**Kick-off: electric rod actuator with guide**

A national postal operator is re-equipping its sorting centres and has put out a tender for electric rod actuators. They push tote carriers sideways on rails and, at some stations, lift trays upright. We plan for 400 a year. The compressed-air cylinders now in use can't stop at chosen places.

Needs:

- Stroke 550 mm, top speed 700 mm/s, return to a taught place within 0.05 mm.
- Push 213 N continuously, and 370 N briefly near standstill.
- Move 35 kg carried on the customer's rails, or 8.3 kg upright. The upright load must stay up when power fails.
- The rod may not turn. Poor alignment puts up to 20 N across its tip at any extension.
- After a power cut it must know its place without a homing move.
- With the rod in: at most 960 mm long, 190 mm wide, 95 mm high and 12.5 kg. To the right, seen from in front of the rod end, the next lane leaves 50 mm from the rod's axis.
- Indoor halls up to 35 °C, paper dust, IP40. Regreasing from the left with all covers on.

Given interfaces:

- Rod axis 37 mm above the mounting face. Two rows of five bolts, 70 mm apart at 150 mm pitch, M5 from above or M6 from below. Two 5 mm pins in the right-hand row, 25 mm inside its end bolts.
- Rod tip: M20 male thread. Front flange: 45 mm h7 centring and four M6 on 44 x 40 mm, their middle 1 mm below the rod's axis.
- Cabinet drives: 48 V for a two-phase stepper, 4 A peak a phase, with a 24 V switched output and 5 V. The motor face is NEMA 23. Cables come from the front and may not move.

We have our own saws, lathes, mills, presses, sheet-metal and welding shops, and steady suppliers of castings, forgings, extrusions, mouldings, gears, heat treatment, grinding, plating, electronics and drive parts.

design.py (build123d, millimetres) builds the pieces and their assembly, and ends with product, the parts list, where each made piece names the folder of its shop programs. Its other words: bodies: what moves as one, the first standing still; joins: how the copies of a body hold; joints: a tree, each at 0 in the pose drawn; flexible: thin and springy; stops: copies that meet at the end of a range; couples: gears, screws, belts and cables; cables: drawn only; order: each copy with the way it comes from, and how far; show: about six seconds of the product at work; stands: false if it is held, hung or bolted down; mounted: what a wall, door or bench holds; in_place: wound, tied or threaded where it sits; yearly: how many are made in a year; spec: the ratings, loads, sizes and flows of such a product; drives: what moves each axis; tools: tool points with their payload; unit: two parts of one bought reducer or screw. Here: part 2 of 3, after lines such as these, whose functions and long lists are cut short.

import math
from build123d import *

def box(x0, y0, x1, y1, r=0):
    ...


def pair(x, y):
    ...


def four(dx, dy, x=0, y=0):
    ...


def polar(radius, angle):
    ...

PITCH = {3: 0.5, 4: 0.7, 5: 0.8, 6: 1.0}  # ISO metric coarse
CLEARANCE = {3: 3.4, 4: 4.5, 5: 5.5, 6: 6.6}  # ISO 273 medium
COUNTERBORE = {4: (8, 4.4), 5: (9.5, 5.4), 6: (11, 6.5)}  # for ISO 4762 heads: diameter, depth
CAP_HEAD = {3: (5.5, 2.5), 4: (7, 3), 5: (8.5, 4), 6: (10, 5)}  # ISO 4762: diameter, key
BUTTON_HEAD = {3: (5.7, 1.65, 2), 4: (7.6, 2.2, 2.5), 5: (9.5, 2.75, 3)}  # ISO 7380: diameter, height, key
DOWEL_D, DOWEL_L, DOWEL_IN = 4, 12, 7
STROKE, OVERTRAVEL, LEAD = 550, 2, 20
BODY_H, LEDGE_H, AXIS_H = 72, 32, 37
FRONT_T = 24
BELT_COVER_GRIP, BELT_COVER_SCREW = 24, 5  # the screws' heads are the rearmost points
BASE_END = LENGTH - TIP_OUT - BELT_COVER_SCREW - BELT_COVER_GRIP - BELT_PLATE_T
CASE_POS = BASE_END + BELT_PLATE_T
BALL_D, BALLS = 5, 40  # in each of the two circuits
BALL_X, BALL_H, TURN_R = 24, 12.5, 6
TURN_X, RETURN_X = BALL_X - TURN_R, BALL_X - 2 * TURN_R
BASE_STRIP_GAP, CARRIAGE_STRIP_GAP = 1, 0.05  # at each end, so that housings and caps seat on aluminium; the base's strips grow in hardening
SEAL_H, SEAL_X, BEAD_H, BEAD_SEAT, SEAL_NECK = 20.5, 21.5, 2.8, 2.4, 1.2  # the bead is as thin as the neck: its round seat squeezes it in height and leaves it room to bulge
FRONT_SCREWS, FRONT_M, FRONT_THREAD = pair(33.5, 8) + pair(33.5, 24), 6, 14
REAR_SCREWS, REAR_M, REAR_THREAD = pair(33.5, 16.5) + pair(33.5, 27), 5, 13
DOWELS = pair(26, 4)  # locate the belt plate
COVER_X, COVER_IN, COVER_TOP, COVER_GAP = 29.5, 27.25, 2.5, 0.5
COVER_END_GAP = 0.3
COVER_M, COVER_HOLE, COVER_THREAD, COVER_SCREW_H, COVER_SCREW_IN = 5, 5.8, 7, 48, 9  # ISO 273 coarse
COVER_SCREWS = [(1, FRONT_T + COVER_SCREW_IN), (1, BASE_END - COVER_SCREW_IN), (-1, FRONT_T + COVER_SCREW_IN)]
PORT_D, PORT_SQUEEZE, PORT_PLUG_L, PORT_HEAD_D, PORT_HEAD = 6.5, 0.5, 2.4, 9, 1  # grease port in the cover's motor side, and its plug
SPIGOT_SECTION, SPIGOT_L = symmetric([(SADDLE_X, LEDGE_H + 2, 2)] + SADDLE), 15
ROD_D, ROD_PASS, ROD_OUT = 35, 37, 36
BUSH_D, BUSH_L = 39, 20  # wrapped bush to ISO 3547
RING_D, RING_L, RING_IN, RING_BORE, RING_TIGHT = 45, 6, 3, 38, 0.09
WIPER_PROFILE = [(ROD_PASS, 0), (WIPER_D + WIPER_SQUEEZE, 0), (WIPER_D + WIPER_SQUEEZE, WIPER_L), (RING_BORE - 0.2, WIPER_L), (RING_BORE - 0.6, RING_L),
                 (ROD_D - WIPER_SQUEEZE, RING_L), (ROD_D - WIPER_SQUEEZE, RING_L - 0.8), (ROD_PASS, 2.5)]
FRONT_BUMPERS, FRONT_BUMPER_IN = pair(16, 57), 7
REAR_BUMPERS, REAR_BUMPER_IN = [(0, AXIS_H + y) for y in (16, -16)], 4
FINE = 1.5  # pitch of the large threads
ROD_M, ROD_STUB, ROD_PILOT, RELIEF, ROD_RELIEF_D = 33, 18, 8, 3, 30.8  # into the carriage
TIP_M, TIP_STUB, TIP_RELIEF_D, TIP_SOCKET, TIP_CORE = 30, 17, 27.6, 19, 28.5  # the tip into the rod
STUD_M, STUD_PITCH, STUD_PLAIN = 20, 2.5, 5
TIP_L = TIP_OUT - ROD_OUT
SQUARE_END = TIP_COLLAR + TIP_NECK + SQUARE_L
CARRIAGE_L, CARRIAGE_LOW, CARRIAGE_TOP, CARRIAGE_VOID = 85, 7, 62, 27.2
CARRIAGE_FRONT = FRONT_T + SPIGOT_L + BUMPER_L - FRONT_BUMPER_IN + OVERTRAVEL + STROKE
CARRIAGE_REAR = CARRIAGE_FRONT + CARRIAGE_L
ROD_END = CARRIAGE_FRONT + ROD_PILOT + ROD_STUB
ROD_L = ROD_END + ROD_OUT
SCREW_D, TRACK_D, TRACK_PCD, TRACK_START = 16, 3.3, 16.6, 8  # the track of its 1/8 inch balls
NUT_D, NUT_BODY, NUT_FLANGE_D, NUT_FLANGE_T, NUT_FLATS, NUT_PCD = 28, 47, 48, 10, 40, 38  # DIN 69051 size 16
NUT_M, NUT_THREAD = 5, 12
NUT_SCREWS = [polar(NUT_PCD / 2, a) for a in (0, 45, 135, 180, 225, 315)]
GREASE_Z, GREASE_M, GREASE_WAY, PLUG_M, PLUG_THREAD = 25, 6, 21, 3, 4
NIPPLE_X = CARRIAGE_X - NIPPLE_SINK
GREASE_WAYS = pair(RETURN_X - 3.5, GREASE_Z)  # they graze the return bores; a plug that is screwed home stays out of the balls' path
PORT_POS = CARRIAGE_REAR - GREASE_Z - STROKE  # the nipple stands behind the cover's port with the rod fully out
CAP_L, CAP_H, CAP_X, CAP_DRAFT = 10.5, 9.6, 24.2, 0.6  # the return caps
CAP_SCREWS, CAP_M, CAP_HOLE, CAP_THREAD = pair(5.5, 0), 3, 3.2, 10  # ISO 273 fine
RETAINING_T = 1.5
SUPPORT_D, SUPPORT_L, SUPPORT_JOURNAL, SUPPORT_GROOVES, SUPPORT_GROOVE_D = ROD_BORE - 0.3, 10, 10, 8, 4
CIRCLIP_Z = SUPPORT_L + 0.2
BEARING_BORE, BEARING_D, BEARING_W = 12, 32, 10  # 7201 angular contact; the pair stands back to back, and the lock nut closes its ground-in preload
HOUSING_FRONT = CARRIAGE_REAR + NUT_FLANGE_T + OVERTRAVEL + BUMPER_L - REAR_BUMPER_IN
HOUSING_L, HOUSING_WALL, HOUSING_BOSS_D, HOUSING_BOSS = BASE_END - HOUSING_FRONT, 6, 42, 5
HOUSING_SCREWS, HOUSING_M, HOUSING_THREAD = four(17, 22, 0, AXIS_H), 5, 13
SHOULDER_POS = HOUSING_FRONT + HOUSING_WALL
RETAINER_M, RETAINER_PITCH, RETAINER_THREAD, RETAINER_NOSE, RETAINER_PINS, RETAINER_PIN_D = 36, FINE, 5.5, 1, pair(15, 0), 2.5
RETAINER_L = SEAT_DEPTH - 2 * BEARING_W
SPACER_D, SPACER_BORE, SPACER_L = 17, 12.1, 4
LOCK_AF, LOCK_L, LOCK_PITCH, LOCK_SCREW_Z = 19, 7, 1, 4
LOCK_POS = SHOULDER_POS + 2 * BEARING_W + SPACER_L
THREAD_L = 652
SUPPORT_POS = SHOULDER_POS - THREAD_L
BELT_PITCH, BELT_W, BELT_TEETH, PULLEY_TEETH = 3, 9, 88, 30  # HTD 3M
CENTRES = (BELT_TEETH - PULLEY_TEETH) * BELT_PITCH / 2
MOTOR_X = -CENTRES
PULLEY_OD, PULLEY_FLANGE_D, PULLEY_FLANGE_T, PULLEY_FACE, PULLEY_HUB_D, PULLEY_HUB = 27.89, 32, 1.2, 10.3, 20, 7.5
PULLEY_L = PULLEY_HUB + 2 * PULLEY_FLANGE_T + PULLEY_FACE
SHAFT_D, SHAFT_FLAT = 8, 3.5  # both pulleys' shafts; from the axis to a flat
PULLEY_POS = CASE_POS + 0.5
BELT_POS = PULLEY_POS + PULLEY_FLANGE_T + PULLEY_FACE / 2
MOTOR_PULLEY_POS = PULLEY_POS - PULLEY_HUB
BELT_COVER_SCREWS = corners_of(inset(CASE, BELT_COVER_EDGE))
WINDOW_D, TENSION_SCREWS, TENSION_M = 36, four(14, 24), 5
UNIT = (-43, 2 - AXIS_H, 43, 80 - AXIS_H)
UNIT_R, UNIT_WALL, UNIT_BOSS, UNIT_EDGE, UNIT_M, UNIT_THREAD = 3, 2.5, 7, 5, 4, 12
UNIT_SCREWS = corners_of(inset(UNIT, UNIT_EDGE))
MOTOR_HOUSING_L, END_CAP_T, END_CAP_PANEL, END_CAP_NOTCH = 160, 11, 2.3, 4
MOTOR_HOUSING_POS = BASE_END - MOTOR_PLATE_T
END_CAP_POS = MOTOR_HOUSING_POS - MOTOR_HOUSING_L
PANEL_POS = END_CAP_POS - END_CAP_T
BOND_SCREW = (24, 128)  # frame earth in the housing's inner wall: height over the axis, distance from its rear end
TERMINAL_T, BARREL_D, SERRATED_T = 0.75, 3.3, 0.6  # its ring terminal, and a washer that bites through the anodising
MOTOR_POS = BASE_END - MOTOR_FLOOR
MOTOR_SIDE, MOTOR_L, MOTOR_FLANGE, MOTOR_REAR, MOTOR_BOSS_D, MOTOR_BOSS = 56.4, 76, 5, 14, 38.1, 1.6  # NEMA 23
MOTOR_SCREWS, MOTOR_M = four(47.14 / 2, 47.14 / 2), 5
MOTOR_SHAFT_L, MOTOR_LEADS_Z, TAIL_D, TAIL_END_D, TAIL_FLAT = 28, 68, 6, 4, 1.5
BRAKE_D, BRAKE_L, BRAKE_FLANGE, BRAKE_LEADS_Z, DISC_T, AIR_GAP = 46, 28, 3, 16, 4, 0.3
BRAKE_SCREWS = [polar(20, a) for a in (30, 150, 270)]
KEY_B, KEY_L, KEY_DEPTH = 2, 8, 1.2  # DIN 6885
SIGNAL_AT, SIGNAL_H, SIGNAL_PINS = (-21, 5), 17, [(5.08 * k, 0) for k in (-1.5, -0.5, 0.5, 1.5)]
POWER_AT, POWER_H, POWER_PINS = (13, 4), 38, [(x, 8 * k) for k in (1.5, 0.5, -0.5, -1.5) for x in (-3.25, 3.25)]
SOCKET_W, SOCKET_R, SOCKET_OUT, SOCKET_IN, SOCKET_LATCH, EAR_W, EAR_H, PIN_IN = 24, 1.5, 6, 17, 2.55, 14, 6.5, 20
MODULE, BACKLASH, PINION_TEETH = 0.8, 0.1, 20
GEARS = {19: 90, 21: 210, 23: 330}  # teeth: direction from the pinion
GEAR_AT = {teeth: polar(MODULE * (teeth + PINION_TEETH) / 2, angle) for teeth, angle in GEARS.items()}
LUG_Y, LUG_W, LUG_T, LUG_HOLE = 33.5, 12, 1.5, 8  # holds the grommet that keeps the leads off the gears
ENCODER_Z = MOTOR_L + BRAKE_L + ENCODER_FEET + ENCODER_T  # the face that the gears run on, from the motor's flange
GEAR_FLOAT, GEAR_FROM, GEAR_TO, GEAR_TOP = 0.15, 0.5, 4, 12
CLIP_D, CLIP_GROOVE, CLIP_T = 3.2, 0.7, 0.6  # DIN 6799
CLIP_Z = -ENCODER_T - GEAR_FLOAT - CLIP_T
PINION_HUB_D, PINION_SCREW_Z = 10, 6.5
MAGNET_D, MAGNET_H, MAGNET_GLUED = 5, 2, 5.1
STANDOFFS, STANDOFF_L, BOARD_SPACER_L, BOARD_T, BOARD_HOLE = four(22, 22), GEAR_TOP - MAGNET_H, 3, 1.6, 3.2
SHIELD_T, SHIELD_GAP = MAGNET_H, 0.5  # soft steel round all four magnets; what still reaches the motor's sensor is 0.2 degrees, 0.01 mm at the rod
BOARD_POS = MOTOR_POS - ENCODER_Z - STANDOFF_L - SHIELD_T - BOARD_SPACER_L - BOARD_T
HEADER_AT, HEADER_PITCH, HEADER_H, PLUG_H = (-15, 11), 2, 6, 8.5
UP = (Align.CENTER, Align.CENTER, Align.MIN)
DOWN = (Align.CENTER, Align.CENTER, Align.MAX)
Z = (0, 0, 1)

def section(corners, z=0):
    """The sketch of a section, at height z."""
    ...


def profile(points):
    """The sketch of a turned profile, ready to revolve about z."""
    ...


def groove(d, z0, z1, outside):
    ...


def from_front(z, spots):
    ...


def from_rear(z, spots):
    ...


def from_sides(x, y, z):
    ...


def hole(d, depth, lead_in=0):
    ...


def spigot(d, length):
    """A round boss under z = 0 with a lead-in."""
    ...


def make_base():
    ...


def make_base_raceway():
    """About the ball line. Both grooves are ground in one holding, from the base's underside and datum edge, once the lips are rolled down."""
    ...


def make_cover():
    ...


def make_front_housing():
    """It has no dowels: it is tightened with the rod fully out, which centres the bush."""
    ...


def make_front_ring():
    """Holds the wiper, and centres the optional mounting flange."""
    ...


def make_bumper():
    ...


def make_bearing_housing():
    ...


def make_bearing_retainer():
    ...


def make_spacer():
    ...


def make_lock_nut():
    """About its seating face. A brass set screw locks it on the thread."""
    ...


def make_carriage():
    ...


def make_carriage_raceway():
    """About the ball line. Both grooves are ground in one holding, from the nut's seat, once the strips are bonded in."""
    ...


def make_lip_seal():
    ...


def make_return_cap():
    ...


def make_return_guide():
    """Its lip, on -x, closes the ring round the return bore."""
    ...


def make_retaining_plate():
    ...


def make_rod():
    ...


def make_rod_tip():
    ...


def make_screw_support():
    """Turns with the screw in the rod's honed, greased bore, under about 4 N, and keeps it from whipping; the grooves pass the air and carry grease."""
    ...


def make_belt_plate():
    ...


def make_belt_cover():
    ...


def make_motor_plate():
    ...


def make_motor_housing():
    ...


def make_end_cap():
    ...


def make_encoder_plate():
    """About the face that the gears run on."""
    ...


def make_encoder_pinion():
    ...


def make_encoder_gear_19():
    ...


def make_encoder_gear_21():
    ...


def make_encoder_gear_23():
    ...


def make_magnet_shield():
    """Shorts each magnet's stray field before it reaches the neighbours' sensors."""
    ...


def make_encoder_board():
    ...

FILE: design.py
# ================================================================ bought units
def drive_flats(z0, z1, angles, flat=SHAFT_FLAT):
    """Flats on a shaft for set screws."""
    for angle in angles:
        with Locations(Location((0, 0, z0), (0, 0, angle)) * Location((flat, 0, 0))):
            Box(2, SHAFT_D, z1 - z0, align=(Align.MIN, Align.CENTER, Align.MIN), mode=Mode.SUBTRACT)


JOURNAL_END, DRIVE_END = SHOULDER_POS - PULLEY_POS, SHOULDER_POS - PULLEY_POS - PULLEY_L
LOCK_THREAD = 1.5 - 2 * BEARING_W - SPACER_L  # where the lock nut's thread starts


def make_ball_screw():
    """About the shoulder that seats on the bearings."""
    end = THREAD_L + SUPPORT_L + 3
    with BuildPart() as turn:
        with BuildSketch(Plane.XZ):
            with Locations((TRACK_PCD / 2, 0)):
                Circle(TRACK_D / 2)
        sweep(path=Helix(LEAD, LEAD, TRACK_PCD / 2), is_frenet=True)
    with BuildPart() as screw:
        revolve(profile([(0, DRIVE_END), (SHAFT_D - 1, DRIVE_END), (SHAFT_D, DRIVE_END + 0.5), (SHAFT_D, JOURNAL_END), (BEARING_BORE - 1, JOURNAL_END),
                         (BEARING_BORE, JOURNAL_END + 0.5), (BEARING_BORE, 0), (SCREW_D - 0.6, 0), (SCREW_D, 0.3), (SCREW_D, THREAD_L - 0.8),
                         (SCREW_D - 1.6, THREAD_L), (SUPPORT_JOURNAL, THREAD_L), (SUPPORT_JOURNAL, end - 0.5), (SUPPORT_JOURNAL - 1, end), (0, end)]), Axis.Z)
        revolve(groove(BEARING_BORE - 1.4, LOCK_THREAD, LOCK_THREAD + 1.5, SCREW_D), Axis.Z, mode=Mode.SUBTRACT)
        revolve(groove(9.6, THREAD_L + CIRCLIP_Z - 0.1, THREAD_L + CIRCLIP_Z + 1, SCREW_D), Axis.Z, mode=Mode.SUBTRACT)  # DIN 471
        drive_flats(DRIVE_END, DRIVE_END + PULLEY_HUB + 1, (0, 90))
        with Locations(*[(0, 0, z) for z in range(TRACK_START, THREAD_L, LEAD)]):
            add(turn.part, mode=Mode.SUBTRACT)
    return screw.part


def make_ball_nut():
    """About the face of its flange that seats on the carriage."""
    with BuildPart() as nut:
        Cylinder((NUT_D - 0.02) / 2, NUT_BODY, align=UP)
        chamfer(nut.edges().group_by(Axis.Z)[-1], 0.8)
        with BuildSketch():
            Circle(NUT_FLANGE_D / 2)
            Rectangle(NUT_FLANGE_D + 2, NUT_FLATS, mode=Mode.INTERSECT)
            with Locations(*NUT_SCREWS):
                Circle(CLEARANCE[NUT_M] / 2, mode=Mode.SUBTRACT)
        extrude(amount=-NUT_FLANGE_T)
        with Locations((0, 0, NUT_BODY)):
            hole(SCREW_D + 0.4, NUT_BODY + NUT_FLANGE_T)
        with Locations((0, 0, NUT_BODY), (0, 0, 1 - NUT_FLANGE_T)):  # seats of the wipers
            hole(22, 1)
        revolve(groove(NUT_D - 2, GREASE_Z - 2, GREASE_Z + 2, NUT_D + 1), Axis.Z, mode=Mode.SUBTRACT)
        with from_sides(NUT_D / 2, 0, GREASE_Z):
            hole(2.5, NUT_D / 2)
    return nut.part


def make_ball():
    with BuildPart() as ball:
        Sphere(BALL_D / 2)
    return ball.part


def make_bearing_inner_ring():
    with BuildPart() as ring:
        Cylinder(9.2, BEARING_W, align=UP)
        Hole(BEARING_BORE / 2)
    return ring.part


def make_bearing_outer_ring():
    """With both its seals; its back, the wide face, is z = 0."""
    with BuildPart() as ring:
        revolve(profile([(18.5, 0.3), (26, 0.3), (26, 0), (BEARING_D - 0.6, 0), (BEARING_D, 0.3), (BEARING_D, BEARING_W - 0.3), (BEARING_D - 0.6, BEARING_W),
                         (28, BEARING_W), (28, BEARING_W - 0.3), (18.5, BEARING_W - 0.3)]), Axis.Z)
    return ring.part


def make_rod_bush():
    with BuildPart() as bush:
        Cylinder(BUSH_D / 2, BUSH_L, align=UP)
        chamfer(bush.edges().filter_by(GeomType.CIRCLE), 0.6)
        Hole((ROD_D + 0.05) / 2)
    return bush.part


def make_wiper():
    with BuildPart() as wiper:
        revolve(profile(WIPER_PROFILE), Axis.Z)
    return wiper.part


def make_grease_nipple():
    with BuildPart() as nipple:
        with BuildSketch():
            RegularPolygon(3.5, 6, major_radius=False)
        extrude(amount=3)
        Cylinder(GREASE_M / 2, 6, align=DOWN)
        with Locations((0, 0, 3)):
            hole(2, 9, 1.5)
    return nipple.part


def make_port_plug():
    with BuildPart() as plug:
        Cylinder(PORT_HEAD_D / 2, PORT_HEAD, align=UP)
        fillet(plug.edges().group_by(Axis.Z)[-1], 0.6)
        revolve(spigot(PORT_D + PORT_SQUEEZE, PORT_PLUG_L), Axis.Z)
    return plug.part


def make_circlip():
    inner, across = 4.8, 2.7
    with BuildPart() as ring:
        with BuildSketch():
            with Locations((0, 0.36)):
                Circle(inner + 1.44)
            with Locations(*pair(across, -0.6 * inner)):
                Rectangle(3, inner + 3.3, align=(Align.CENTER, Align.MAX))
            Circle(inner + 3.3, mode=Mode.INTERSECT)
            Circle(inner, mode=Mode.SUBTRACT)
            Rectangle(2.4, 3 * inner, align=(Align.CENTER, Align.MAX), mode=Mode.SUBTRACT)
            with Locations(*pair(across, -6)):
                Circle(0.75, mode=Mode.SUBTRACT)
        extrude(amount=1)
    return ring.part


def timing_pulley(flange):
    """With flanges of that thickness, or with none."""
    with BuildSketch() as gap:
        Polygon((0.3, 1), (-1.28, 0.92), (-1.28, -0.92), (0.3, -1), align=None)
        fillet(gap.vertices().sort_by(Axis.X)[:2], 0.88)
    with BuildPart() as pulley:
        Cylinder(PULLEY_HUB_D / 2, PULLEY_HUB, align=UP)
        if flange:
            with Locations((0, 0, PULLEY_HUB), (0, 0, PULLEY_L - flange)):
                Cylinder(PULLEY_FLANGE_D / 2, flange, align=UP)
        with BuildSketch(Plane.XY.offset(PULLEY_HUB + flange)):
            Circle(PULLEY_OD / 2)
            with PolarLocations(PULLEY_OD / 2, PULLEY_TEETH):
                add(gap.sketch, mode=Mode.SUBTRACT)
        extrude(amount=PULLEY_L - PULLEY_HUB - 2 * flange)
        Hole(SHAFT_D / 2)
        with Locations(*[radial(angle, PULLEY_HUB_D / 2, PULLEY_HUB / 2) for angle in (0, 90)]):
            hole(4, PULLEY_HUB_D / 2)
    return pulley.part


def make_pulley():
    """The motor's; its flanges guide the belt."""
    return timing_pulley(PULLEY_FLANGE_T)


def make_plain_pulley():
    """The screw's; without flanges, it slides into the endless belt."""
    return timing_pulley(0)


def make_belt():
    """About the motor's pulley; the screw's lies on +x."""
    radius, back, land = PULLEY_TEETH * BELT_PITCH / (2 * math.pi), 0.8, 0.38
    half = [(0.35, 1.15), (0.65, 0.94), (0.88, 0.55), (1.1, 0)]  # a tooth: along the belt, depth under the land

    def point(s, h):
        lap, s = divmod(s, BELT_TEETH * BELT_PITCH / 2)
        x, y = polar(radius + h, 90 - math.degrees(max(s - CENTRES, 0) / radius))
        x += min(s, CENTRES)
        return (CENTRES - x, -y) if lap else (x, y)

    tooth = [(-u, depth) for u, depth in half[::-1]] + half
    with BuildPart() as belt:
        with BuildSketch():
            with Locations((CENTRES / 2, 0)):
                SlotCenterToCenter(CENTRES, 2 * (radius + back))
            Polygon(*[point((k + 0.5) * BELT_PITCH + u, -land - depth) for k in range(BELT_TEETH) for u, depth in tooth][::-1], align=None, mode=Mode.SUBTRACT)
        extrude(amount=BELT_W / 2, both=True)
    return belt.part


def motor_slice(z0, z1):
    """A length of the motor's body behind its flange, with room for the screws' heads."""
    with BuildPart() as block:
        with BuildSketch(Plane.XY.offset(z0)):
            Rectangle(MOTOR_SIDE, MOTOR_SIDE)
            with Locations(*four(MOTOR_SIDE / 2, MOTOR_SIDE / 2)):
                RectangleRounded(19, 19, 4.8, mode=Mode.SUBTRACT)
        extrude(amount=z1 - z0)
    return block.part


def make_motor_end_shields():
    """About the flange's face; the body lies on +z."""
    with BuildPart() as shields:
        Box(MOTOR_SIDE, MOTOR_SIDE, MOTOR_FLANGE, align=UP)
        chamfer(shields.edges().filter_by(Axis.Z), 3)
        Cylinder(MOTOR_BOSS_D / 2, MOTOR_BOSS, align=DOWN)
        add(motor_slice(MOTOR_L - MOTOR_REAR, MOTOR_L))
        with from_rear(0, MOTOR_SCREWS):
            hole(5.1, MOTOR_FLANGE)
        Hole(SHAFT_D / 2 + 0.05)
        with from_front(MOTOR_L, BRAKE_SCREWS):
            hole(3, 10)
        with Locations((0, MOTOR_SIDE / 2, MOTOR_LEADS_Z)):  # where the leads come out
            Box(9, 4, 3, mode=Mode.SUBTRACT)
    return shields.part


def make_motor_stator():
    with BuildPart() as stator:
        add(motor_slice(MOTOR_FLANGE, MOTOR_L - MOTOR_REAR))
        Hole(17.7)
    return stator.part


def make_motor_rotor():
    end, step = ENCODER_Z + GEAR_TOP - MAGNET_H - 0.5, MOTOR_L + BRAKE_L + 1
    with BuildPart() as rotor:
        revolve(profile([(0, -MOTOR_SHAFT_L), (SHAFT_D - 1, -MOTOR_SHAFT_L), (SHAFT_D, 0.5 - MOTOR_SHAFT_L), (SHAFT_D, MOTOR_FLANGE + 0.1), (35, MOTOR_FLANGE + 0.1),
                         (35, MOTOR_L - MOTOR_REAR - 0.1), (SHAFT_D, MOTOR_L - MOTOR_REAR - 0.1), (SHAFT_D, MOTOR_L), (TAIL_D, MOTOR_L), (TAIL_D, step - 0.5),
                         (TAIL_D - 1, step), (TAIL_END_D - 0.02, step), (TAIL_END_D - 0.02, end - 0.3), (TAIL_END_D - 0.6, end), (0, end)]), Axis.Z)
        drive_flats(-MOTOR_SHAFT_L, 17 - MOTOR_SHAFT_L, (90, 180))
        drive_flats(ENCODER_Z + GEAR_TO, end, (270,), TAIL_FLAT)
        with BuildSketch(Plane.XZ.offset(KEY_DEPTH - TAIL_D / 2)):
            with Locations((0, MOTOR_L + BRAKE_FLANGE + KEY_L / 2)):
                SlotOverall(KEY_L, KEY_B, rotation=90)
        extrude(amount=-KEY_B, mode=Mode.SUBTRACT)
    return rotor.part


def make_brake():
    """Flange, spacer sleeves, armature and coil."""
    with BuildPart() as brake:
        Cylinder(BRAKE_D / 2, BRAKE_L, align=UP)
        chamfer(brake.edges().group_by(Axis.Z)[-1], 0.5)
        with Locations((0, 0, BRAKE_FLANGE)):
            Cylinder(BRAKE_D, DISC_T + AIR_GAP, align=UP, mode=Mode.SUBTRACT)
        with from_front(BRAKE_FLANGE, BRAKE_SCREWS):
            Cylinder(2.5, DISC_T + AIR_GAP, align=UP)
        with from_front(BRAKE_L, BRAKE_SCREWS):
            hole(3.2, BRAKE_L)
        Hole(5.75)
        with Locations((0, BRAKE_D / 2, BRAKE_LEADS_Z)):  # where the leads come out
            Box(4.5, 6, 2.5, mode=Mode.SUBTRACT)
    return brake.part


def make_brake_disc():
    with BuildPart() as disc:
        with Locations((0, 0, BRAKE_FLANGE + AIR_GAP / 2)):
            Cylinder(15, DISC_T, align=UP)
            Cylinder(5.25, KEY_L, align=UP)
            Cylinder(TAIL_D / 2, KEY_L, align=UP, mode=Mode.SUBTRACT)
            Box(KEY_B, TAIL_D / 2 + 1, KEY_L, align=(Align.CENTER, Align.MIN, Align.MIN), mode=Mode.SUBTRACT)
    return disc.part


def make_key():
    with BuildPart() as key:
        with BuildSketch():
            SlotOverall(KEY_L, KEY_B)
        extrude(amount=KEY_B)
    return key.part


def panel_socket(height, pins):
    """A latching panel housing: two ears bear on the panel's front, two barbed arms catch behind it."""
    with BuildPart() as socket:
        extrude(section(box(-SOCKET_W / 2, -height / 2, SOCKET_W / 2, height / 2, SOCKET_R), -SOCKET_IN), SOCKET_IN + SOCKET_OUT, dir=Z)
        extrude(section(box(-EAR_W / 2, -height / 2 - EAR_H, EAR_W / 2, height / 2 + EAR_H, 1)), 2.5, dir=Z)
        extrude(section(box(1.5 - SOCKET_W / 2, 1.8 - height / 2, SOCKET_W / 2 - 1.5, height / 2 - 1.8, 0.5), -1), SOCKET_OUT + 1, dir=Z, mode=Mode.SUBTRACT)
        with Locations((SOCKET_W / 2 - 3, height / 2 - 2.5, -1)):  # keys the plug
            Box(3, 1.5, SOCKET_OUT, align=UP)
        catch = -SOCKET_LATCH
        for side in (-1, 1):
            with Locations((0, side * height / 2, -2)):
                Box(10, 5, SOCKET_IN - 4, align=DOWN, mode=Mode.SUBTRACT)
            with BuildSketch(Plane.YZ):
                Polygon(*[(side * (height / 2 + y), z) for y, z in ((-1.1, 1 - SOCKET_IN), (0, 1 - SOCKET_IN), (0, catch - 3), (0.7, catch - 0.5), (0.7, catch), (-1.1, catch))][::side], align=None)
            extrude(amount=4, both=True)
        with from_front(0, pins):
            hole(1.6, SOCKET_IN)
    return socket.part


def contacts(pins):
    with BuildPart() as row:
        with from_front(-PIN_IN, pins):
            Cylinder(0.8, PIN_IN + 4, align=UP)
    return row.part


def make_power_socket():
    return panel_socket(POWER_H, POWER_PINS)


def make_power_contacts():
    return contacts(POWER_PINS)


def make_signal_socket():
    return panel_socket(SIGNAL_H, SIGNAL_PINS)


def make_signal_contacts():
    return contacts(SIGNAL_PINS)


def make_board_header():
    with BuildPart() as header:
        Box(9.9, 4.5, HEADER_H, align=UP)
        with Locations((0, 0, 1.5)):
            Box(8.9, 3.5, HEADER_H, align=UP, mode=Mode.SUBTRACT)
        with Locations((0, 2, 1.5)):  # keyway
            Box(5, 1, HEADER_H, align=UP, mode=Mode.SUBTRACT)
    return header.part


def make_board_plug():
    with BuildPart() as plug:
        with Locations((0, 0, 1.5)):
            Box(8.94, 3.54, PLUG_H - 1.5, align=UP)
        with Locations((0, 1.9, 1.5)):
            Box(4.8, 0.6, PLUG_H - 1.5, align=UP)
    return plug.part


def make_ring_terminal():
    with BuildPart() as terminal:
        with BuildSketch():
            Circle(2.85)
            Rectangle(4.8, 0.85 * BARREL_D, align=(Align.MIN, Align.CENTER))
            Circle(1.6, mode=Mode.SUBTRACT)
        extrude(amount=TERMINAL_T)
        with BuildSketch(Plane.YZ.offset(4.2)):
            with Locations((0, BARREL_D / 2)):
                Circle(BARREL_D / 2)
                Circle(BARREL_D / 2 - TERMINAL_T, mode=Mode.SUBTRACT)
        extrude(amount=4.8)
    return terminal.part


def make_terminal_sleeve():
    with BuildPart() as sleeve:
        with BuildSketch(Plane.YZ.offset(5)):
            with Locations((0, BARREL_D / 2)):
                Circle(2.15)
                Circle(BARREL_D / 2 + 0.03, mode=Mode.SUBTRACT)
        extrude(amount=10)
        fillet(sleeve.edges().filter_by(GeomType.CIRCLE).group_by(Axis.X)[-1].sort_by(SortBy.RADIUS)[-1], 0.2)
    return sleeve.part


def make_grommet():
    with BuildPart() as grommet:
        with Locations((0, 0, 0.9), (0, 0, -LUG_T - 0.9)):
            Cylinder(6, 1.8)
        fillet(grommet.edges(), 0.7)
        Cylinder(LUG_HOLE / 2, LUG_T, align=DOWN)
        Hole(2.5)
    return grommet.part


def make_magnet():
    with BuildPart() as magnet:
        Cylinder(MAGNET_D / 2, MAGNET_H, align=UP)
        chamfer(magnet.edges().filter_by(GeomType.CIRCLE), 0.15)
    return magnet.part


def make_standoff():
    with BuildPart() as standoff:
        Cylinder(3.245, STANDOFF_L, align=UP)
        chamfer(standoff.edges().filter_by(GeomType.CIRCLE), 0.44)
        with BuildSketch():
            RegularPolygon(2.75, 6, major_radius=False, rotation=30)
        extrude(amount=STANDOFF_L, mode=Mode.INTERSECT)
        with Locations((0, 0, STANDOFF_L)):
            hole(3, 6)
        revolve(profile([(0, -6), (2.4, -6), (3, -5.7), (3, -0.75), (2.35, -0.75), (2.35, 0), (0, 0)]), Axis.Z)
    return standoff.part


# ================================================================ fasteners
def key_socket(z, across, depth):
    with BuildSketch(Plane.XY.offset(z - depth)) as sketch:
        RegularPolygon(across / 2, 6, major_radius=False)
    return sketch.sketch


def shank(m, length):
    return [(0, -length), (0.78 * m, -length), (m, 0.11 * m - length), (m, 0)]


def make_cap_screw(m, length):
    head, key = CAP_HEAD[m]
    with BuildPart() as screw:
        revolve(profile(shank(m, length) + [(head, 0), (head, 0.9 * m), (head - 0.16 * m, m), (0, m)]), Axis.Z)
        extrude(key_socket(m, key, 0.55 * m), m, dir=Z, mode=Mode.SUBTRACT)
    return screw.part


def make_button_screw(m, length):
    head, height, key = BUTTON_HEAD[m]
    with BuildPart() as screw:
        with BuildSketch(Plane.XZ):
            with BuildLine():
                Polyline((0.22 * head, height), (0, height), *[(d / 2, z) for d, z in shank(m, length)], (head / 2, 0), (head / 2, 0.15 * height))
                ThreePointArc((head / 2, 0.15 * height), (0.38 * head, 0.68 * height), (0.22 * head, height))
            make_face()
        revolve(axis=Axis.Z)
        extrude(key_socket(height, key, 0.6 * height), height, dir=Z, mode=Mode.SUBTRACT)
    return screw.part


def make_set_screw(m, length):
    with BuildPart() as screw:
        revolve(profile(shank(m, length) + [(0, 0)]), Axis.Z)
        extrude(key_socket(0, m / 2, 0.4 * m), m, dir=Z, mode=Mode.SUBTRACT)
    return screw.part


def make_nut(m, across, height):
    with BuildPart() as nut:
        with BuildSketch():
            RegularPolygon(across / 2, 6, major_radius=False)
        extrude(amount=height)
        revolve(profile([(m, 0), (across, 0), (1.2 * across, 0.1 * across), (1.2 * across, height - 0.1 * across), (across, height), (m, height)]), Axis.Z, mode=Mode.INTERSECT)
    return nut.part


def make_stop_nut():
    """M3, with a nylon insert."""
    with BuildPart() as nut:
        add(make_nut(3, 5.5, 2.4))
        revolve(profile([(3, 2.4), (5.2, 2.4), (5.2, 3.6), (4.4, 4), (3, 4)]), Axis.Z)
    return nut.part


def make_serrated_washer():
    with BuildPart() as washer:
        add(make_washer(3.2, 6, SERRATED_T))
        with PolarLocations(3, 9):
            Box(1.4, 0.3, SERRATED_T, align=UP, mode=Mode.SUBTRACT)
    return washer.part


def make_washer(bore, outside, thickness):
    with BuildPart() as washer:
        Cylinder(outside / 2, thickness, align=UP)
        Hole(bore / 2)
    return washer.part


def make_dowel():
    with BuildPart() as pin:
        Cylinder(DOWEL_D / 2, DOWEL_L, align=UP)
        chamfer(pin.edges().filter_by(GeomType.CIRCLE), 0.4)
    return pin.part


def make_e_clip():
    with BuildPart() as clip:
        with BuildSketch():
            Circle(3.5)
            Circle(CLIP_D / 2, mode=Mode.SUBTRACT)
            Rectangle(4, 2.7, align=(Align.MIN, Align.CENTER), mode=Mode.SUBTRACT)
        extrude(amount=CLIP_T)
    return clip.part


# ================================================================ places
def spot(across, pos, height):
    return [pos, -across, height]


def ahead(across, pos, height=0):
    """A piece whose z points toward the rod end."""
    return Location(tuple(spot(across, pos, height)), (90, -90, 0))


def astern(across, pos, height=0):
    """A piece whose z points toward the belt case."""
    return ahead(across, pos, height) * Rot(0, 180, 0)


def on_motor(z, x=0, y=0):
    return ahead(MOTOR_X + x, MOTOR_POS - z, AXIS_H + y)


def sideways(across, pos, height):
    """A screw whose head faces away from the middle of the body."""
    return ahead(across, pos, height) * Rot(0, math.copysign(90, across), 0)


def radial(angle, radius, z):
    """A set screw in a hub, its head at that radius."""
    return Location((0, 0, z), (0, 0, angle)) * Location((radius, 0, 0), (0, 90, 0))


def gear_place(teeth):
    """Each gear is turned so that a gap meets the pinion's tooth."""
    angle = GEARS[teeth]
    return on_motor(ENCODER_Z, *GEAR_AT[teeth]) * Rot(0, 0, angle + 180 - (0.5 - angle * PINION_TEETH / 360) * 360 / teeth)


def circuit():
    """The balls of the right circuit: the stretch that each is in, and where it lies across and along."""
    turn = math.pi * TURN_R
    for k in range(BALLS):
        back, s = divmod((k * 2 / BALLS) * (CARRIAGE_L + turn) + 1, CARRIAGE_L + turn)
        x, y = polar(TURN_R, math.degrees(max(s - CARRIAGE_L, 0) / TURN_R))
        y += min(s, CARRIAGE_L)
        stretch = (("loaded", "front turn"), ("return", "rear turn"))[int(back)][s > CARRIAGE_L]
        yield (stretch, TURN_X - x, CARRIAGE_FRONT + y) if back else (stretch, TURN_X + x, CARRIAGE_REAR - y)


BALL_PLACES = [(stretch, side * x, y) for side in (1, -1) for stretch, x, y in circuit()]
CARRIAGE_ENDS = [ahead(0, CARRIAGE_FRONT, BALL_H), astern(0, CARRIAGE_REAR, BALL_H)]
SCREW_PULLEY, MOTOR_PULLEY = ahead(0, PULLEY_POS + PULLEY_L, AXIS_H), astern(MOTOR_X, MOTOR_PULLEY_POS, AXIS_H)
POWER_PLACE = ahead(MOTOR_X + POWER_AT[0], PANEL_POS, AXIS_H + POWER_AT[1])
SIGNAL_PLACE = ahead(MOTOR_X + SIGNAL_AT[0], PANEL_POS, AXIS_H + SIGNAL_AT[1])
HEADER_PLACE = ahead(MOTOR_X + HEADER_AT[0], BOARD_POS, AXIS_H + HEADER_AT[1])
BOND_X, BOND_POS, BOND_H = MOTOR_X + UNIT[2], MOTOR_HOUSING_POS - BOND_SCREW[1], AXIS_H + BOND_SCREW[0]
BOND_WALL = sideways(BOND_X - UNIT_WALL, BOND_POS, BOND_H) * Rot(0, 0, 180)
BOND_INSIDE, BARREL_X = BOND_WALL * Pos(0, 0, SERRATED_T), BOND_X - UNIT_WALL - SERRATED_T - BARREL_D / 2
BEARINGS = [way(0, SHOULDER_POS + BEARING_W, AXIS_H) for way in (ahead, astern)]

if __name__ == "__main__":
    base_raceway, carriage_raceway, lip_seal, ball = make_base_raceway(), make_carriage_raceway(), make_lip_seal(), make_ball()
    return_cap, return_guide, retaining_plate, bumper = make_return_cap(), make_return_guide(), make_retaining_plate(), make_bumper()
    inner_ring, outer_ring, magnet, nipple = make_bearing_inner_ring(), make_bearing_outer_ring(), make_magnet(), make_grease_nipple()
    dowel, washer, e_clip, standoff, board_spacer = make_dowel(), make_washer(5.3, 10, 1), make_e_clip(), make_standoff(), make_washer(3.2, 6, BOARD_SPACER_L)
    cap_screw = {size: make_cap_screw(*size) for size in ((6, 30), (5, 12), (5, 16), (5, 18), (5, 30), (4, 20), (3, 45), (3, 12))}
    button_screw = {size: make_button_screw(*size) for size in ((5, 8), (5, 20), (4, 16), (3, 20), (3, 8))}
    set_screw = {size: make_set_screw(*size) for size in ((4, 5), (3, 3))}
    assembly = Compound(children=[
        ahead(0, BASE_END) * make_base(),  # Base-1
        ahead(BALL_X, BASE_END - BASE_STRIP_GAP, BALL_H) * base_raceway,  # Base raceway-1
        ahead(-BALL_X, BASE_END - BASE_STRIP_GAP, BALL_H) * Rot(0, 0, 180) * base_raceway,  # Base raceway-2
        *[ahead(x, BASE_END - DOWEL_IN + DOWEL_L, h) * dowel for x, h in DOWELS],  # Dowel
        ahead(0, BASE_END - COVER_END_GAP) * make_cover(),  # Cover-1
        *[sideways(side * COVER_X, pos, COVER_SCREW_H) * button_screw[5, 8] for side, pos in COVER_SCREWS],  # Cover screw
        sideways(-COVER_X, PORT_POS, AXIS_H) * make_port_plug(),  # Port plug-1
        ahead(0, FRONT_T) * make_front_housing(),  # Front housing-1
        *[ahead(x, COUNTERBORE[FRONT_M][1], h) * cap_screw[6, 30] for x, h in FRONT_SCREWS],  # Front screw
        ahead(0, RING_IN + BUSH_L, AXIS_H) * make_rod_bush(),  # Rod bush-1
        ahead(0, RING_IN, AXIS_H) * make_wiper(),  # Wiper-1
        ahead(0, RING_IN, AXIS_H) * make_front_ring(),  # Front ring-1
        *[astern(x, FRONT_T + SPIGOT_L - FRONT_BUMPER_IN, h) * bumper for x, h in FRONT_BUMPERS],  # Bumper
        *[ahead(x, HOUSING_FRONT + REAR_BUMPER_IN, h) * bumper for x, h in REAR_BUMPERS],  # Bumper
        ahead(0, CARRIAGE_REAR) * make_carriage(),  # Carriage-1
        ahead(BALL_X, CARRIAGE_REAR - CARRIAGE_STRIP_GAP, BALL_H) * carriage_raceway,  # Carriage raceway-1
        ahead(-BALL_X, CARRIAGE_REAR - CARRIAGE_STRIP_GAP, BALL_H) * Rot(0, 0, 180) * carriage_raceway,  # Carriage raceway-2

        ahead(SEAL_X, CARRIAGE_REAR, SEAL_H) * lip_seal,  # Lip seal-1
        astern(-SEAL_X, CARRIAGE_FRONT, SEAL_H) * lip_seal,  # Lip seal-2
        *[ahead(x, pos, BALL_H) * ball for _, x, pos in BALL_PLACES],  # Ball
        *[end * Rot(0, 0, turn) * Pos(TURN_X, 0, 0) * return_guide for end in CARRIAGE_ENDS for turn in (0, 180)],  # Return guide
        *[end * return_cap for end in CARRIAGE_ENDS],  # Return cap
        *[end * Pos(0, 0, CAP_L) * retaining_plate for end in CARRIAGE_ENDS],  # Retaining plate
        *[end * Pos(x, y, CAP_L + RETAINING_T) * button_screw[3, 20] for end in CARRIAGE_ENDS for x, y in CAP_SCREWS],  # Return cap screw
        *[sideways(x, CARRIAGE_REAR - GREASE_Z, AXIS_H) * nipple for x in (NIPPLE_X, -NIPPLE_X)],  # Grease nipple
        *[ahead(x, CARRIAGE_REAR - z, CARRIAGE_LOW) * Rot(90, 0, 0) * set_screw[3, 3] for x, z in GREASE_WAYS],  # Grease plug
        ahead(0, CARRIAGE_REAR, AXIS_H) * make_ball_nut(),  # Ball nut-1
        *[astern(x, CARRIAGE_REAR + NUT_FLANGE_T, AXIS_H + y) * button_screw[5, 20] for x, y in NUT_SCREWS],  # Nut screw
        ahead(0, ROD_END, AXIS_H) * make_rod(),  # Rod-1
        ahead(0, -ROD_OUT, AXIS_H) * make_rod_tip(),  # Rod tip-1
        ahead(0, SHOULDER_POS, AXIS_H) * make_ball_screw(),  # Ball screw-1
        ahead(0, SUPPORT_POS, AXIS_H) * make_screw_support(),  # Screw support-1
        ahead(0, SUPPORT_POS - CIRCLIP_Z, AXIS_H) * make_circlip(),  # Circlip-1
        ahead(0, BASE_END) * make_bearing_housing(),  # Bearing housing-1
        *[place * inner_ring for place in BEARINGS],  # Bearing inner ring
        *[place * outer_ring for place in BEARINGS],  # Bearing outer ring
        ahead(0, BASE_END + HOUSING_BOSS, AXIS_H) * make_bearing_retainer(),  # Bearing retainer-1
        ahead(0, LOCK_POS, AXIS_H) * make_spacer(),  # Spacer-1
        astern(0, LOCK_POS, AXIS_H) * make_lock_nut(),  # Lock nut-1
        astern(0, LOCK_POS, AXIS_H) * radial(90, BEARING_BORE / 2 + 3, LOCK_SCREW_Z) * set_screw[3, 3],  # Lock screw-1
        ahead(0, CASE_POS) * make_belt_plate(),  # Belt plate-1
        *[astern(x, CASE_POS - COUNTERBORE[REAR_M][1], h) * cap_screw[5, 16] for x, h in REAR_SCREWS + HOUSING_SCREWS],  # Belt plate screw
        SCREW_PULLEY * make_plain_pulley(),  # Plain pulley-1
        MOTOR_PULLEY * make_pulley(),  # Pulley-1
        *[place * radial(a, SHAFT_FLAT + 5, PULLEY_HUB / 2) * set_screw[4, 5] for place in (SCREW_PULLEY, MOTOR_PULLEY) for a in (0, 90)],  # Pulley screw
        ahead(MOTOR_X, BELT_POS, AXIS_H) * make_belt(),  # Belt-1
        ahead(0, CASE_POS) * make_belt_cover(),  # Belt cover-1
        *[astern(x, CASE_POS + BELT_COVER_GRIP, h) * cap_screw[5, 30] for x, h in BELT_COVER_SCREWS],  # Belt cover screw
        ahead(MOTOR_X, BASE_END, AXIS_H) * make_motor_plate(),  # Motor plate-1
        *[astern(MOTOR_X + x, CASE_POS, AXIS_H + y) * washer for x, y in TENSION_SCREWS],  # Washer
        *[astern(MOTOR_X + x, CASE_POS + 1, AXIS_H + y) * cap_screw[5, 18] for x, y in TENSION_SCREWS],  # Tension screw
        on_motor(0) * make_motor_end_shields(),  # Motor end shields-1
        on_motor(0) * make_motor_stator(),  # Motor stator-1
        on_motor(0) * make_motor_rotor(),  # Motor rotor-1
        *[on_motor(MOTOR_FLANGE, x, y) * cap_screw[5, 12] for x, y in MOTOR_SCREWS],  # Motor screw
        on_motor(MOTOR_L + BRAKE_FLANGE + KEY_L / 2) * Rot(0, 90, 0) * Location((0, TAIL_D / 2 - KEY_DEPTH, 0), (-90, 0, 0)) * make_key(),  # Key-1
        on_motor(MOTOR_L) * make_brake(),  # Brake-1
        on_motor(MOTOR_L) * make_brake_disc(),  # Brake disc-1
        on_motor(ENCODER_Z) * make_encoder_plate(),  # Encoder plate-1
        on_motor(ENCODER_Z, 0, LUG_Y) * make_grommet(),  # Grommet-1
        *[on_motor(ENCODER_Z, x, y) * cap_screw[3, 45] for x, y in BRAKE_SCREWS],  # Brake screw
        on_motor(ENCODER_Z) * make_encoder_pinion(),  # Encoder pinion-1
        on_motor(ENCODER_Z) * radial(270, TAIL_FLAT + 3, PINION_SCREW_Z) * set_screw[3, 3],  # Pinion screw-1
        gear_place(19) * make_encoder_gear_19(),  # Encoder gear 19-1
        gear_place(21) * make_encoder_gear_21(),  # Encoder gear 21-1
        gear_place(23) * make_encoder_gear_23(),  # Encoder gear 23-1
        *[on_motor(ENCODER_Z + GEAR_TOP - MAGNET_H, x, y) * magnet for x, y in [*GEAR_AT.values(), (0, 0)]],  # Magnet
        *[on_motor(ENCODER_Z + CLIP_Z, *GEAR_AT[teeth]) * Rot(0, 0, angle + 180) * e_clip for teeth, angle in GEARS.items()],  # Gear clip
        *[on_motor(ENCODER_Z, x, y) * standoff for x, y in STANDOFFS],  # Standoff
        on_motor(ENCODER_Z + STANDOFF_L) * make_magnet_shield(),  # Magnet shield-1
        *[on_motor(ENCODER_Z + STANDOFF_L + SHIELD_T, x, y) * board_spacer for x, y in STANDOFFS],  # Board spacer
        astern(MOTOR_X, BOARD_POS, AXIS_H) * make_encoder_board(),  # Encoder board-1
        *[ahead(MOTOR_X + x, BOARD_POS, AXIS_H + y) * cap_screw[3, 12] for x, y in STANDOFFS],  # Board screw
        HEADER_PLACE * make_board_header(),  # Board header-1
        HEADER_PLACE * make_board_plug(),  # Board plug-1
        ahead(MOTOR_X, MOTOR_HOUSING_POS, AXIS_H) * make_motor_housing(),  # Motor housing-1
        *[astern(MOTOR_X + x, BASE_END - COUNTERBORE[UNIT_M][1], AXIS_H + y) * cap_screw[4, 20] for x, y in UNIT_SCREWS],  # Motor housing screw
        ahead(BOND_X, BOND_POS, BOND_H) * Rot(0, 90, 0) * button_screw[3, 8],  # Earth screw-1
        BOND_WALL * make_serrated_washer(),  # Earth washer-1
        BOND_INSIDE * make_ring_terminal(),  # Earth terminal-1
        BOND_INSIDE * make_terminal_sleeve(),  # Earth sleeve-1
        BOND_INSIDE * Pos(0, 0, TERMINAL_T) * make_stop_nut(),  # Earth nut-1
        ahead(MOTOR_X, END_CAP_POS, AXIS_H) * make_end_cap(),  # End cap-1
        *[ahead(MOTOR_X + x, PANEL_POS + END_CAP_NOTCH, AXIS_H + y) * button_screw[4, 16] for x, y in UNIT_SCREWS],  # End cap screw
        POWER_PLACE * make_power_socket(),  # Power socket-1
        POWER_PLACE * make_power_contacts(),  # Power contacts-1
        SIGNAL_PLACE * make_signal_socket(),  # Signal socket-1
        SIGNAL_PLACE * make_signal_contacts(),  # Signal contacts-1
    ])


# ================================================================ the product
def copies(name, first, last=None):
    """Copies 1 to first, or first to last."""
    return [f"{name}-{k}" for k in (range(first, last + 1) if last else range(1, first + 1))]


def made(name, material, finish, threads=(), **more):
    return {name: {"folder": name.lower().replace(" ", "_"), "material": material, "finish": finish, **({"threads": list(threads)} if threads else {}), **more}}


def thread(male, d, pitch, z0, z1, x=0, y=0):
    return {"male": male, "d": d, "pitch": pitch, "from": [x, y, z0], "to": [x, y, z1]}


def put(names, way, travel):
    return {"put": [names] if isinstance(names, str) else names, "from": way, "travel": travel}


def balls(stretch, way, travel):
    """The balls of a stretch, one of each circuit at a time, the farthest first."""
    row = [(f"Ball-{k}", pos) for k, (where, _, pos) in enumerate(BALL_PLACES, 1) if where == stretch]
    return [put([name for name, pos in row if pos == at], way, travel) for at in sorted({pos for _, pos in row}, reverse=way == FRONT)]


def wire(d, colour, *points):
    return {"d": d, "finish": f"{colour} plastic", "through": [["frame", spot(*at), way] for at, way in points]}


def power_pin(k):
    x, y = POWER_PINS[k]
    return MOTOR_X + POWER_AT[0] + x, PANEL_POS + PIN_IN, AXIS_H + POWER_AT[1] + y


def power_wire(k, d, colour, start):
    """From the top of the motor or brake through the grommet, and in a loop of its own to pin k, so that the end cap can be drawn off."""
    (x0, pos0, _), (x, pos, h), (u, v) = start, power_pin(k), polar(1.65, IN_GROMMET[k])
    lane, top, lug, plane, side = MOTOR_X + u, AXIS_H + LUG_Y + v, MOTOR_POS - ENCODER_Z, LOOP_POS - 2 * k, MOTOR_X + LOOP_X
    return wire(d, colour, (start, ABOVE), ((x0, pos0 - 8, top), FRONT), ((lane, lug + 5, top), FRONT), ((lane, plane + BEND, top), FRONT),
                ((lane + BEND, plane, top), RIGHT), ((side - BEND, plane, top), RIGHT), ((side, plane, top - BEND), BELOW), ((side, plane, h + BEND), BELOW),
                ((side - BEND, plane, h), LEFT), ((x + BEND, plane, h), LEFT), ((x, plane - BEND, h), FRONT), ((x, pos, h), FRONT))


def signal_wire(k, colour):
    """From the board's plug in a hanging loop to pin k."""
    x0, pos0, h0 = MOTOR_X + HEADER_AT[0] + HEADER_PITCH * (k - 1.5), BOARD_POS - PLUG_H, AXIS_H + HEADER_AT[1]
    x, pos, h = MOTOR_X + SIGNAL_AT[0] + SIGNAL_PINS[k][0], PANEL_POS + PIN_IN, AXIS_H + SIGNAL_AT[1]
    low, bend = AXIS_H + LOOP_LOW, (pos0 - pos) / 4
    return wire(1, colour, ((x0, pos0, h0), FRONT), ((x0, pos0 - bend, h0 - bend), BELOW), ((x, pos0 - bend, low + bend), BELOW), ((x, pos + 2 * bend, low), FRONT),
                ((x, pos + bend, low + bend), ABOVE), ((x, pos + bend, h - bend), ABOVE), ((x, pos, h), FRONT))


FRONT, REAR, RIGHT, LEFT, ABOVE, BELOW = [-1, 0, 0], [1, 0, 0], [0, -1, 0], [0, 1, 0], [0, 0, 1], [0, 0, -1]
EXTRUDED, PLATE, ACETAL, SILVER = "aluminium 6063-T6", "aluminium 6061-T6", "acetal (POM)", "aluminium"
# The screw's ends, the grease groove in its nut, the motor's two shaft ends and the brake are made to the actuator maker's order.
SCREW_SET = "ball screw and nut 16 x 20, thread 652 long, 5.4 kN"
BEARING = "angular contact ball bearing 7201 B-2RS, 12 x 32 x 10, sealed and greased for life, matched pair DB, light preload"
PULLEY = "timing pulley HTD 3M, 30 teeth, 9 mm belt, bore 8"
PULLEY_THREADS = [{"male": False, "d": 4, "pitch": 0.7, "from": [x * SHAFT_D / 2, y * SHAFT_D / 2, PULLEY_HUB / 2],
                   "to": [x * PULLEY_HUB_D / 2, y * PULLEY_HUB_D / 2, PULLEY_HUB / 2]} for x, y in ((1, 0), (0, 1))]
MOTOR = "NEMA stepper motor 23, 56 x 76, double shaft 8 and 6, 1.9 N m, 2.8 A, 48 V"
BRAKE = "spring-applied brake 0.6 N m, 24 V 8 W, bore 6, 46 x 28, flange"
POWER_SOCKET = "latching panel connector, 8 pins, 10 A 250 V"
SIGNAL_SOCKET = "latching panel connector, 4 pins, 3 A"
MOTOR_LEADS = [(MOTOR_X + 1.8 * k, MOTOR_POS - MOTOR_LEADS_Z, AXIS_H + MOTOR_SIDE / 2 - 2) for k in (1.5, 0.5, -0.5, -1.5)]
BRAKE_LEADS = [(MOTOR_X + x, MOTOR_POS - MOTOR_L - BRAKE_LEADS_Z, AXIS_H + BRAKE_D / 2 - 3) for x in (0.9, -0.9)]
IN_GROMMET = (0, 60, 120, 180, 300, 240)  # where each lead lies in the bundle
LOOP_POS, LOOP_X, LOOP_LOW, BEND = BOARD_POS - 6, 31, -24, 5.5
FEED = BASE_END - CARRIAGE_FRONT + 20  # from the carriage's far end out of the base

product = {
    "name": "Electric rod actuator with built-in guide",
    "yearly": 400,
    "pieces": {
        **made("Base", EXTRUDED, SILVER, set=True),
        **made("Base raceway", "bearing steel 100Cr6", "ground steel"),
        **made("Cover", EXTRUDED, SILVER),
        **made("Front housing", PLATE, SILVER),
        **made("Front ring", PLATE, SILVER),
        **made("Bumper", "TPU", "black rubber"),
        **made("Carriage", EXTRUDED, SILVER, [thread(False, ROD_M, FINE, CARRIAGE_L - ROD_PILOT, CARRIAGE_L - ROD_PILOT - ROD_STUB - 1, 0, AXIS_H)]),
        **made("Carriage raceway", "bearing steel 100Cr6", "ground steel"),
        **made("Lip seal", "rubber NBR", "black rubber"),
        **made("Return guide", ACETAL, "white plastic"),
        **made("Return cap", ACETAL, "black plastic"),
        **made("Retaining plate", "stainless steel 304", "stainless steel"),
        **made("Rod", "stainless steel 304", "stainless steel", [thread(True, ROD_M, FINE, 0, ROD_STUB - RELIEF), thread(False, TIP_M, FINE, ROD_L, ROD_L - TIP_SOCKET)]),
        **made("Rod tip", "steel C45", "nickel", [thread(True, TIP_M, FINE, -TIP_STUB, -RELIEF), thread(True, STUD_M, STUD_PITCH, TIP_L, SQUARE_END + STUD_PLAIN)]),
        **made("Screw support", ACETAL, "white plastic"),
        **made("Bearing housing", PLATE, SILVER, [thread(False, RETAINER_M, RETAINER_PITCH, -HOUSING_BOSS, RETAINER_THREAD - HOUSING_BOSS, 0, AXIS_H)]),
        **made("Bearing retainer", "steel C45", "blackened steel", [thread(True, RETAINER_M, RETAINER_PITCH, 0, RETAINER_L - RETAINER_NOSE)]),
        **made("Spacer", "steel C45", "blackened steel"),
        **made("Lock nut", "steel C45", "blackened steel", [thread(False, BEARING_BORE, LOCK_PITCH, 0, LOCK_L)]),
        **made("Belt plate", PLATE, SILVER),
        **made("Belt cover", PLATE, SILVER),
        **made("Motor plate", PLATE, SILVER),
        **made("Motor housing", EXTRUDED, SILVER),
        **made("End cap", PLATE, SILVER),
        **made("Encoder plate", PLATE, SILVER),
        **made("Encoder pinion", "brass C360", "brass"),
        **made("Encoder gear 19", ACETAL, "white plastic", set=True),
        **made("Encoder gear 21", ACETAL, "white plastic", set=True),
        **made("Encoder gear 23", ACETAL, "white plastic", set=True),
        **made("Magnet shield", "steel DC01", "zinc steel"),
        **made("Encoder board", "FR4", "green"),
        "Ball screw": {"bought": SCREW_SET, "material": "bearing steel", "finish": "bright steel", "grams": 990,
                       "threads": [thread(True, BEARING_BORE, LOCK_PITCH, JOURNAL_END, LOCK_THREAD)]},
        "Ball nut": {"bought": SCREW_SET, "material": "bearing steel", "finish": "grey steel", "grams": 230},
        "Ball": {"bought": "BALL 5"},
        "Bearing inner ring": {"bought": BEARING, "material": "bearing steel", "finish": "ground steel", "grams": 12},
        "Bearing outer ring": {"bought": BEARING, "material": "bearing steel", "finish": "ground steel", "grams": 25},
        "Rod bush": {"bought": "wrapped composite bush 35 x 39 x 20", "material": "steel, bronze and PTFE", "finish": "bronze", "grams": 35},
        "Wiper": {"bought": "rod wiper 35 x 42 x 4.5/6", "material": "rubber NBR", "finish": "black rubber", "grams": 2},
        "Grease nipple": {"bought": "flush grease nipple M6, DIN 3405 D", "material": "steel", "finish": "zinc steel", "grams": 2, "threads": [thread(True, GREASE_M, 1, 0, -6)]},
        "Port plug": {"bought": "rubber blanking plug for a 6.5 mm hole, head 9", "material": "rubber NBR", "finish": "grey rubber", "grams": 0.2},
        "Circlip": {"bought": "shaft circlip DIN 471 10 x 1, groove 9.6 x 1.1", "material": "spring steel", "finish": "blackened spring steel", "grams": 0.4, "flexible": True},
        "Pulley": {"bought": f"{PULLEY}, two flanges", "material": "aluminium 6061", "finish": "aluminium", "grams": 24, "threads": PULLEY_THREADS},
        "Plain pulley": {"bought": f"{PULLEY}, no flanges", "material": "aluminium 6061", "finish": "aluminium", "grams": 22, "threads": PULLEY_THREADS},
        "Belt": {"bought": "timing belt round-tooth 3 mm, 9 wide, endless, 264 long, 88 teeth", "material": "rubber", "finish": "black rubber", "grams": 5, "flexible": True},
        "Motor end shields": {"bought": MOTOR, "material": "die-cast aluminium", "finish": "aluminium", "grams": 110,
                              "threads": [thread(False, 3, PITCH[3], MOTOR_L, MOTOR_L - 10, x, y) for x, y in BRAKE_SCREWS]},
        "Motor stator": {"bought": MOTOR, "material": "laminated steel", "finish": "black paint", "grams": 620},
        "Motor rotor": {"bought": MOTOR, "material": "steel", "finish": "ground steel", "grams": 340},
        "Brake": {"bought": BRAKE, "material": "mild steel S235", "finish": "zinc steel", "grams": 215},
        "Brake disc": {"bought": BRAKE, "material": "steel hub, aluminium disc with linings", "finish": "black linings", "grams": 13},
        "Key": {"bought": "parallel key DIN6885 A 2 x 2 x 8, steel C45", "material": "steel C45", "finish": "bright steel", "grams": 0.24},
        "Magnet": {"bought": "encoder magnet 5 x 2, magnetised across its diameter, N35SH, 150 C", "material": "neodymium", "finish": "nickel", "grams": 0.3},
        "Standoff": {"bought": "male-female hexagon standoff M3 x 10 + 6, 5.5 across flats, brass", "material": "brass", "finish": "brass", "grams": 2.2,
                     "threads": [thread(True, 3, PITCH[3], -0.75, -6), thread(False, 3, PITCH[3], STANDOFF_L, STANDOFF_L - 6)]},
        "Board spacer": {"bought": "aluminium round spacer M3 x 3, plain, outside 6", "material": "aluminium", "finish": "aluminium", "grams": 0.16},
        "Board header": {"bought": "keyed board header JST B4B-PH-K, 4 pins, 2 A", "material": "PA6", "finish": "white plastic", "grams": 0.2},
        "Board plug": {"bought": "keyed crimp plug JST PHR-4, 4 contacts, 2 A", "material": "PA6", "finish": "white plastic", "grams": 0.2},
        "Power socket": {"bought": POWER_SOCKET, "material": "PA6", "finish": "black plastic", "grams": 12},
        "Power contacts": {"bought": POWER_SOCKET, "material": "brass", "finish": "tin", "grams": 3},
        "Signal socket": {"bought": SIGNAL_SOCKET, "material": "PA6", "finish": "black plastic", "grams": 6},
        "Signal contacts": {"bought": SIGNAL_SOCKET, "material": "brass", "finish": "tin", "grams": 1.5},
        "Earth terminal": {"bought": "crimp ring terminal M3, red, 0.5-1.5 mm2", "material": "copper, tinned", "finish": "tin", "grams": 0.42},
        "Earth sleeve": {"bought": "crimp ring terminal M3, red, 0.5-1.5 mm2", "material": "pvc", "finish": "red plastic", "grams": 0.08},
        "Earth washer": {"bought": "serrated lock washer DIN 6798 A 3.2", "material": "spring steel", "finish": "zinc steel", "grams": 0.07},
        "Grommet": {"bought": "rubber grommet for an 8 mm hole, 8 x 5, 1.5 mm panel", "material": "rubber", "finish": "black rubber", "grams": 0.5, "flexible": True},
        "Dowel": {"bought": "ISO2338 4x12"},
        "Cover screw": {"bought": "ISO7380 M5x8", "finish": "stainless steel"},
        "Front screw": {"bought": "ISO4762 M6x30", "finish": "stainless steel"},
        "Return cap screw": {"bought": "ISO7380 M3x20"},
        "Grease plug": {"bought": "ISO4026 M3x3"},
        "Nut screw": {"bought": "ISO7380 M5x20"},  # low heads leave the rear bumpers their travel
        "Lock screw": {"bought": "ISO4026 M3x3", "material": "brass", "finish": "brass"},
        "Belt plate screw": {"bought": "ISO4762 M5x16"},
        "Pulley screw": {"bought": "ISO4026 M4x5"},
        "Belt cover screw": {"bought": "ISO4762 M5x30", "finish": "stainless steel"},
        "Washer": {"bought": "ISO7089 M5"},
        "Tension screw": {"bought": "ISO4762 M5x18"},
        "Motor screw": {"bought": "ISO4762 M5x12"},
        "Brake screw": {"bought": "ISO4762 M3x45"},
        "Pinion screw": {"bought": "ISO4026 M3x3"},
        "Gear clip": {"bought": "DIN6799 3.2"},
        "Board screw": {"bought": "ISO4762 M3x12"},
        "Motor housing screw": {"bought": "ISO4762 M4x20"},
        "Earth screw": {"bought": "ISO7380 M3x8", "finish": "stainless steel"},
        "Earth nut": {"bought": "ISO10511 M3"},
        "End cap screw": {"bought": "ISO7380 M4x16", "finish": "stainless steel"},
    },
    "bodies": {
        "frame": ["Base-1"],
        "rod": ["Carriage-1", "Rod-1", "Rod tip-1", "Ball nut-1", *copies("Nut screw", len(NUT_SCREWS)), *copies("Carriage raceway", 2), *copies("Lip seal", 2),
                *copies("Ball", 2 * BALLS), *copies("Return guide", 4), *copies("Return cap", 2), *copies("Retaining plate", 2),
                *copies("Return cap screw", 4), *copies("Grease nipple", 2), *copies("Grease plug", 2)],
        "screw": ["Ball screw-1", "Screw support-1", "Circlip-1", *copies("Bearing inner ring", 2), "Spacer-1", "Lock nut-1", "Lock screw-1", "Plain pulley-1", *copies("Pulley screw", 2)],
        "rotor": ["Motor rotor-1", "Key-1", "Brake disc-1", "Pulley-1", *copies("Pulley screw", 3, 4), "Encoder pinion-1", "Pinion screw-1", "Magnet-4"],
        **{f"gear {teeth}": [f"Encoder gear {teeth}-1", f"Magnet-{k}", f"Gear clip-{k}"] for k, teeth in enumerate(GEARS, 1)},
    },
    "joins": [
        *[["Base-1", name, "stake"] for name in copies("Base raceway", 2)],
        *[[name, "Base-1", "press"] for name in copies("Dowel", 2)],
        *[[name, "Front housing-1", "press"] for name in ["Rod bush-1", "Front ring-1", *copies("Bumper", 2)]],
        *[[name, "Bearing housing-1", "press"] for name in copies("Bumper", 3, 4)],
        *[[name, "Carriage-1", "glue"] for name in copies("Carriage raceway", 2)],
        *[[name, "Carriage-1", "press"] for name in copies("Lip seal", 2)],
        ["Port plug-1", "Cover-1", "press"],
        ["Screw support-1", "Ball screw-1", "press"],
        *[[f"Encoder gear {teeth}-1", f"Magnet-{k}", how] for k, teeth in enumerate(GEARS, 1) for how in ("press", "stake")],
        ["Magnet-4", "Encoder pinion-1", "glue"],
        ["Board header-1", "Encoder board-1", "solder"],
        ["Board plug-1", "Board header-1", "press"],  # it is plugged in by hand and held by its friction lock
        ["Power socket-1", "End cap-1", "snap"],
        ["Signal socket-1", "End cap-1", "snap"],
    ],
    "joints": [
        {"name": "stroke", "type": "slide", "on": "frame", "moves": "rod", "at": spot(0, CARRIAGE_FRONT, AXIS_H), "axis": FRONT, "range": [-OVERTRAVEL, STROKE + OVERTRAVEL]},
        {"name": "screw", "type": "hinge", "on": "frame", "moves": "screw", "at": spot(0, SHOULDER_POS + BEARING_W, AXIS_H), "axis": REAR},
        {"name": "motor", "type": "hinge", "on": "frame", "moves": "rotor", "at": spot(MOTOR_X, MOTOR_POS, AXIS_H), "axis": REAR},
        *[{"name": f"gear {teeth}", "type": "hinge", "on": "frame", "moves": f"gear {teeth}", "at": spot(MOTOR_X + x, MOTOR_POS - ENCODER_Z, AXIS_H + y), "axis": REAR}
          for teeth, (x, y) in GEAR_AT.items()],
    ],
    "stops": [{"joint": "stroke", "at": -OVERTRAVEL, "between": ["Ball nut-1", "Bumper-3"]},
              {"joint": "stroke", "at": STROKE + OVERTRAVEL, "between": ["Carriage-1", "Bumper-1"]}],
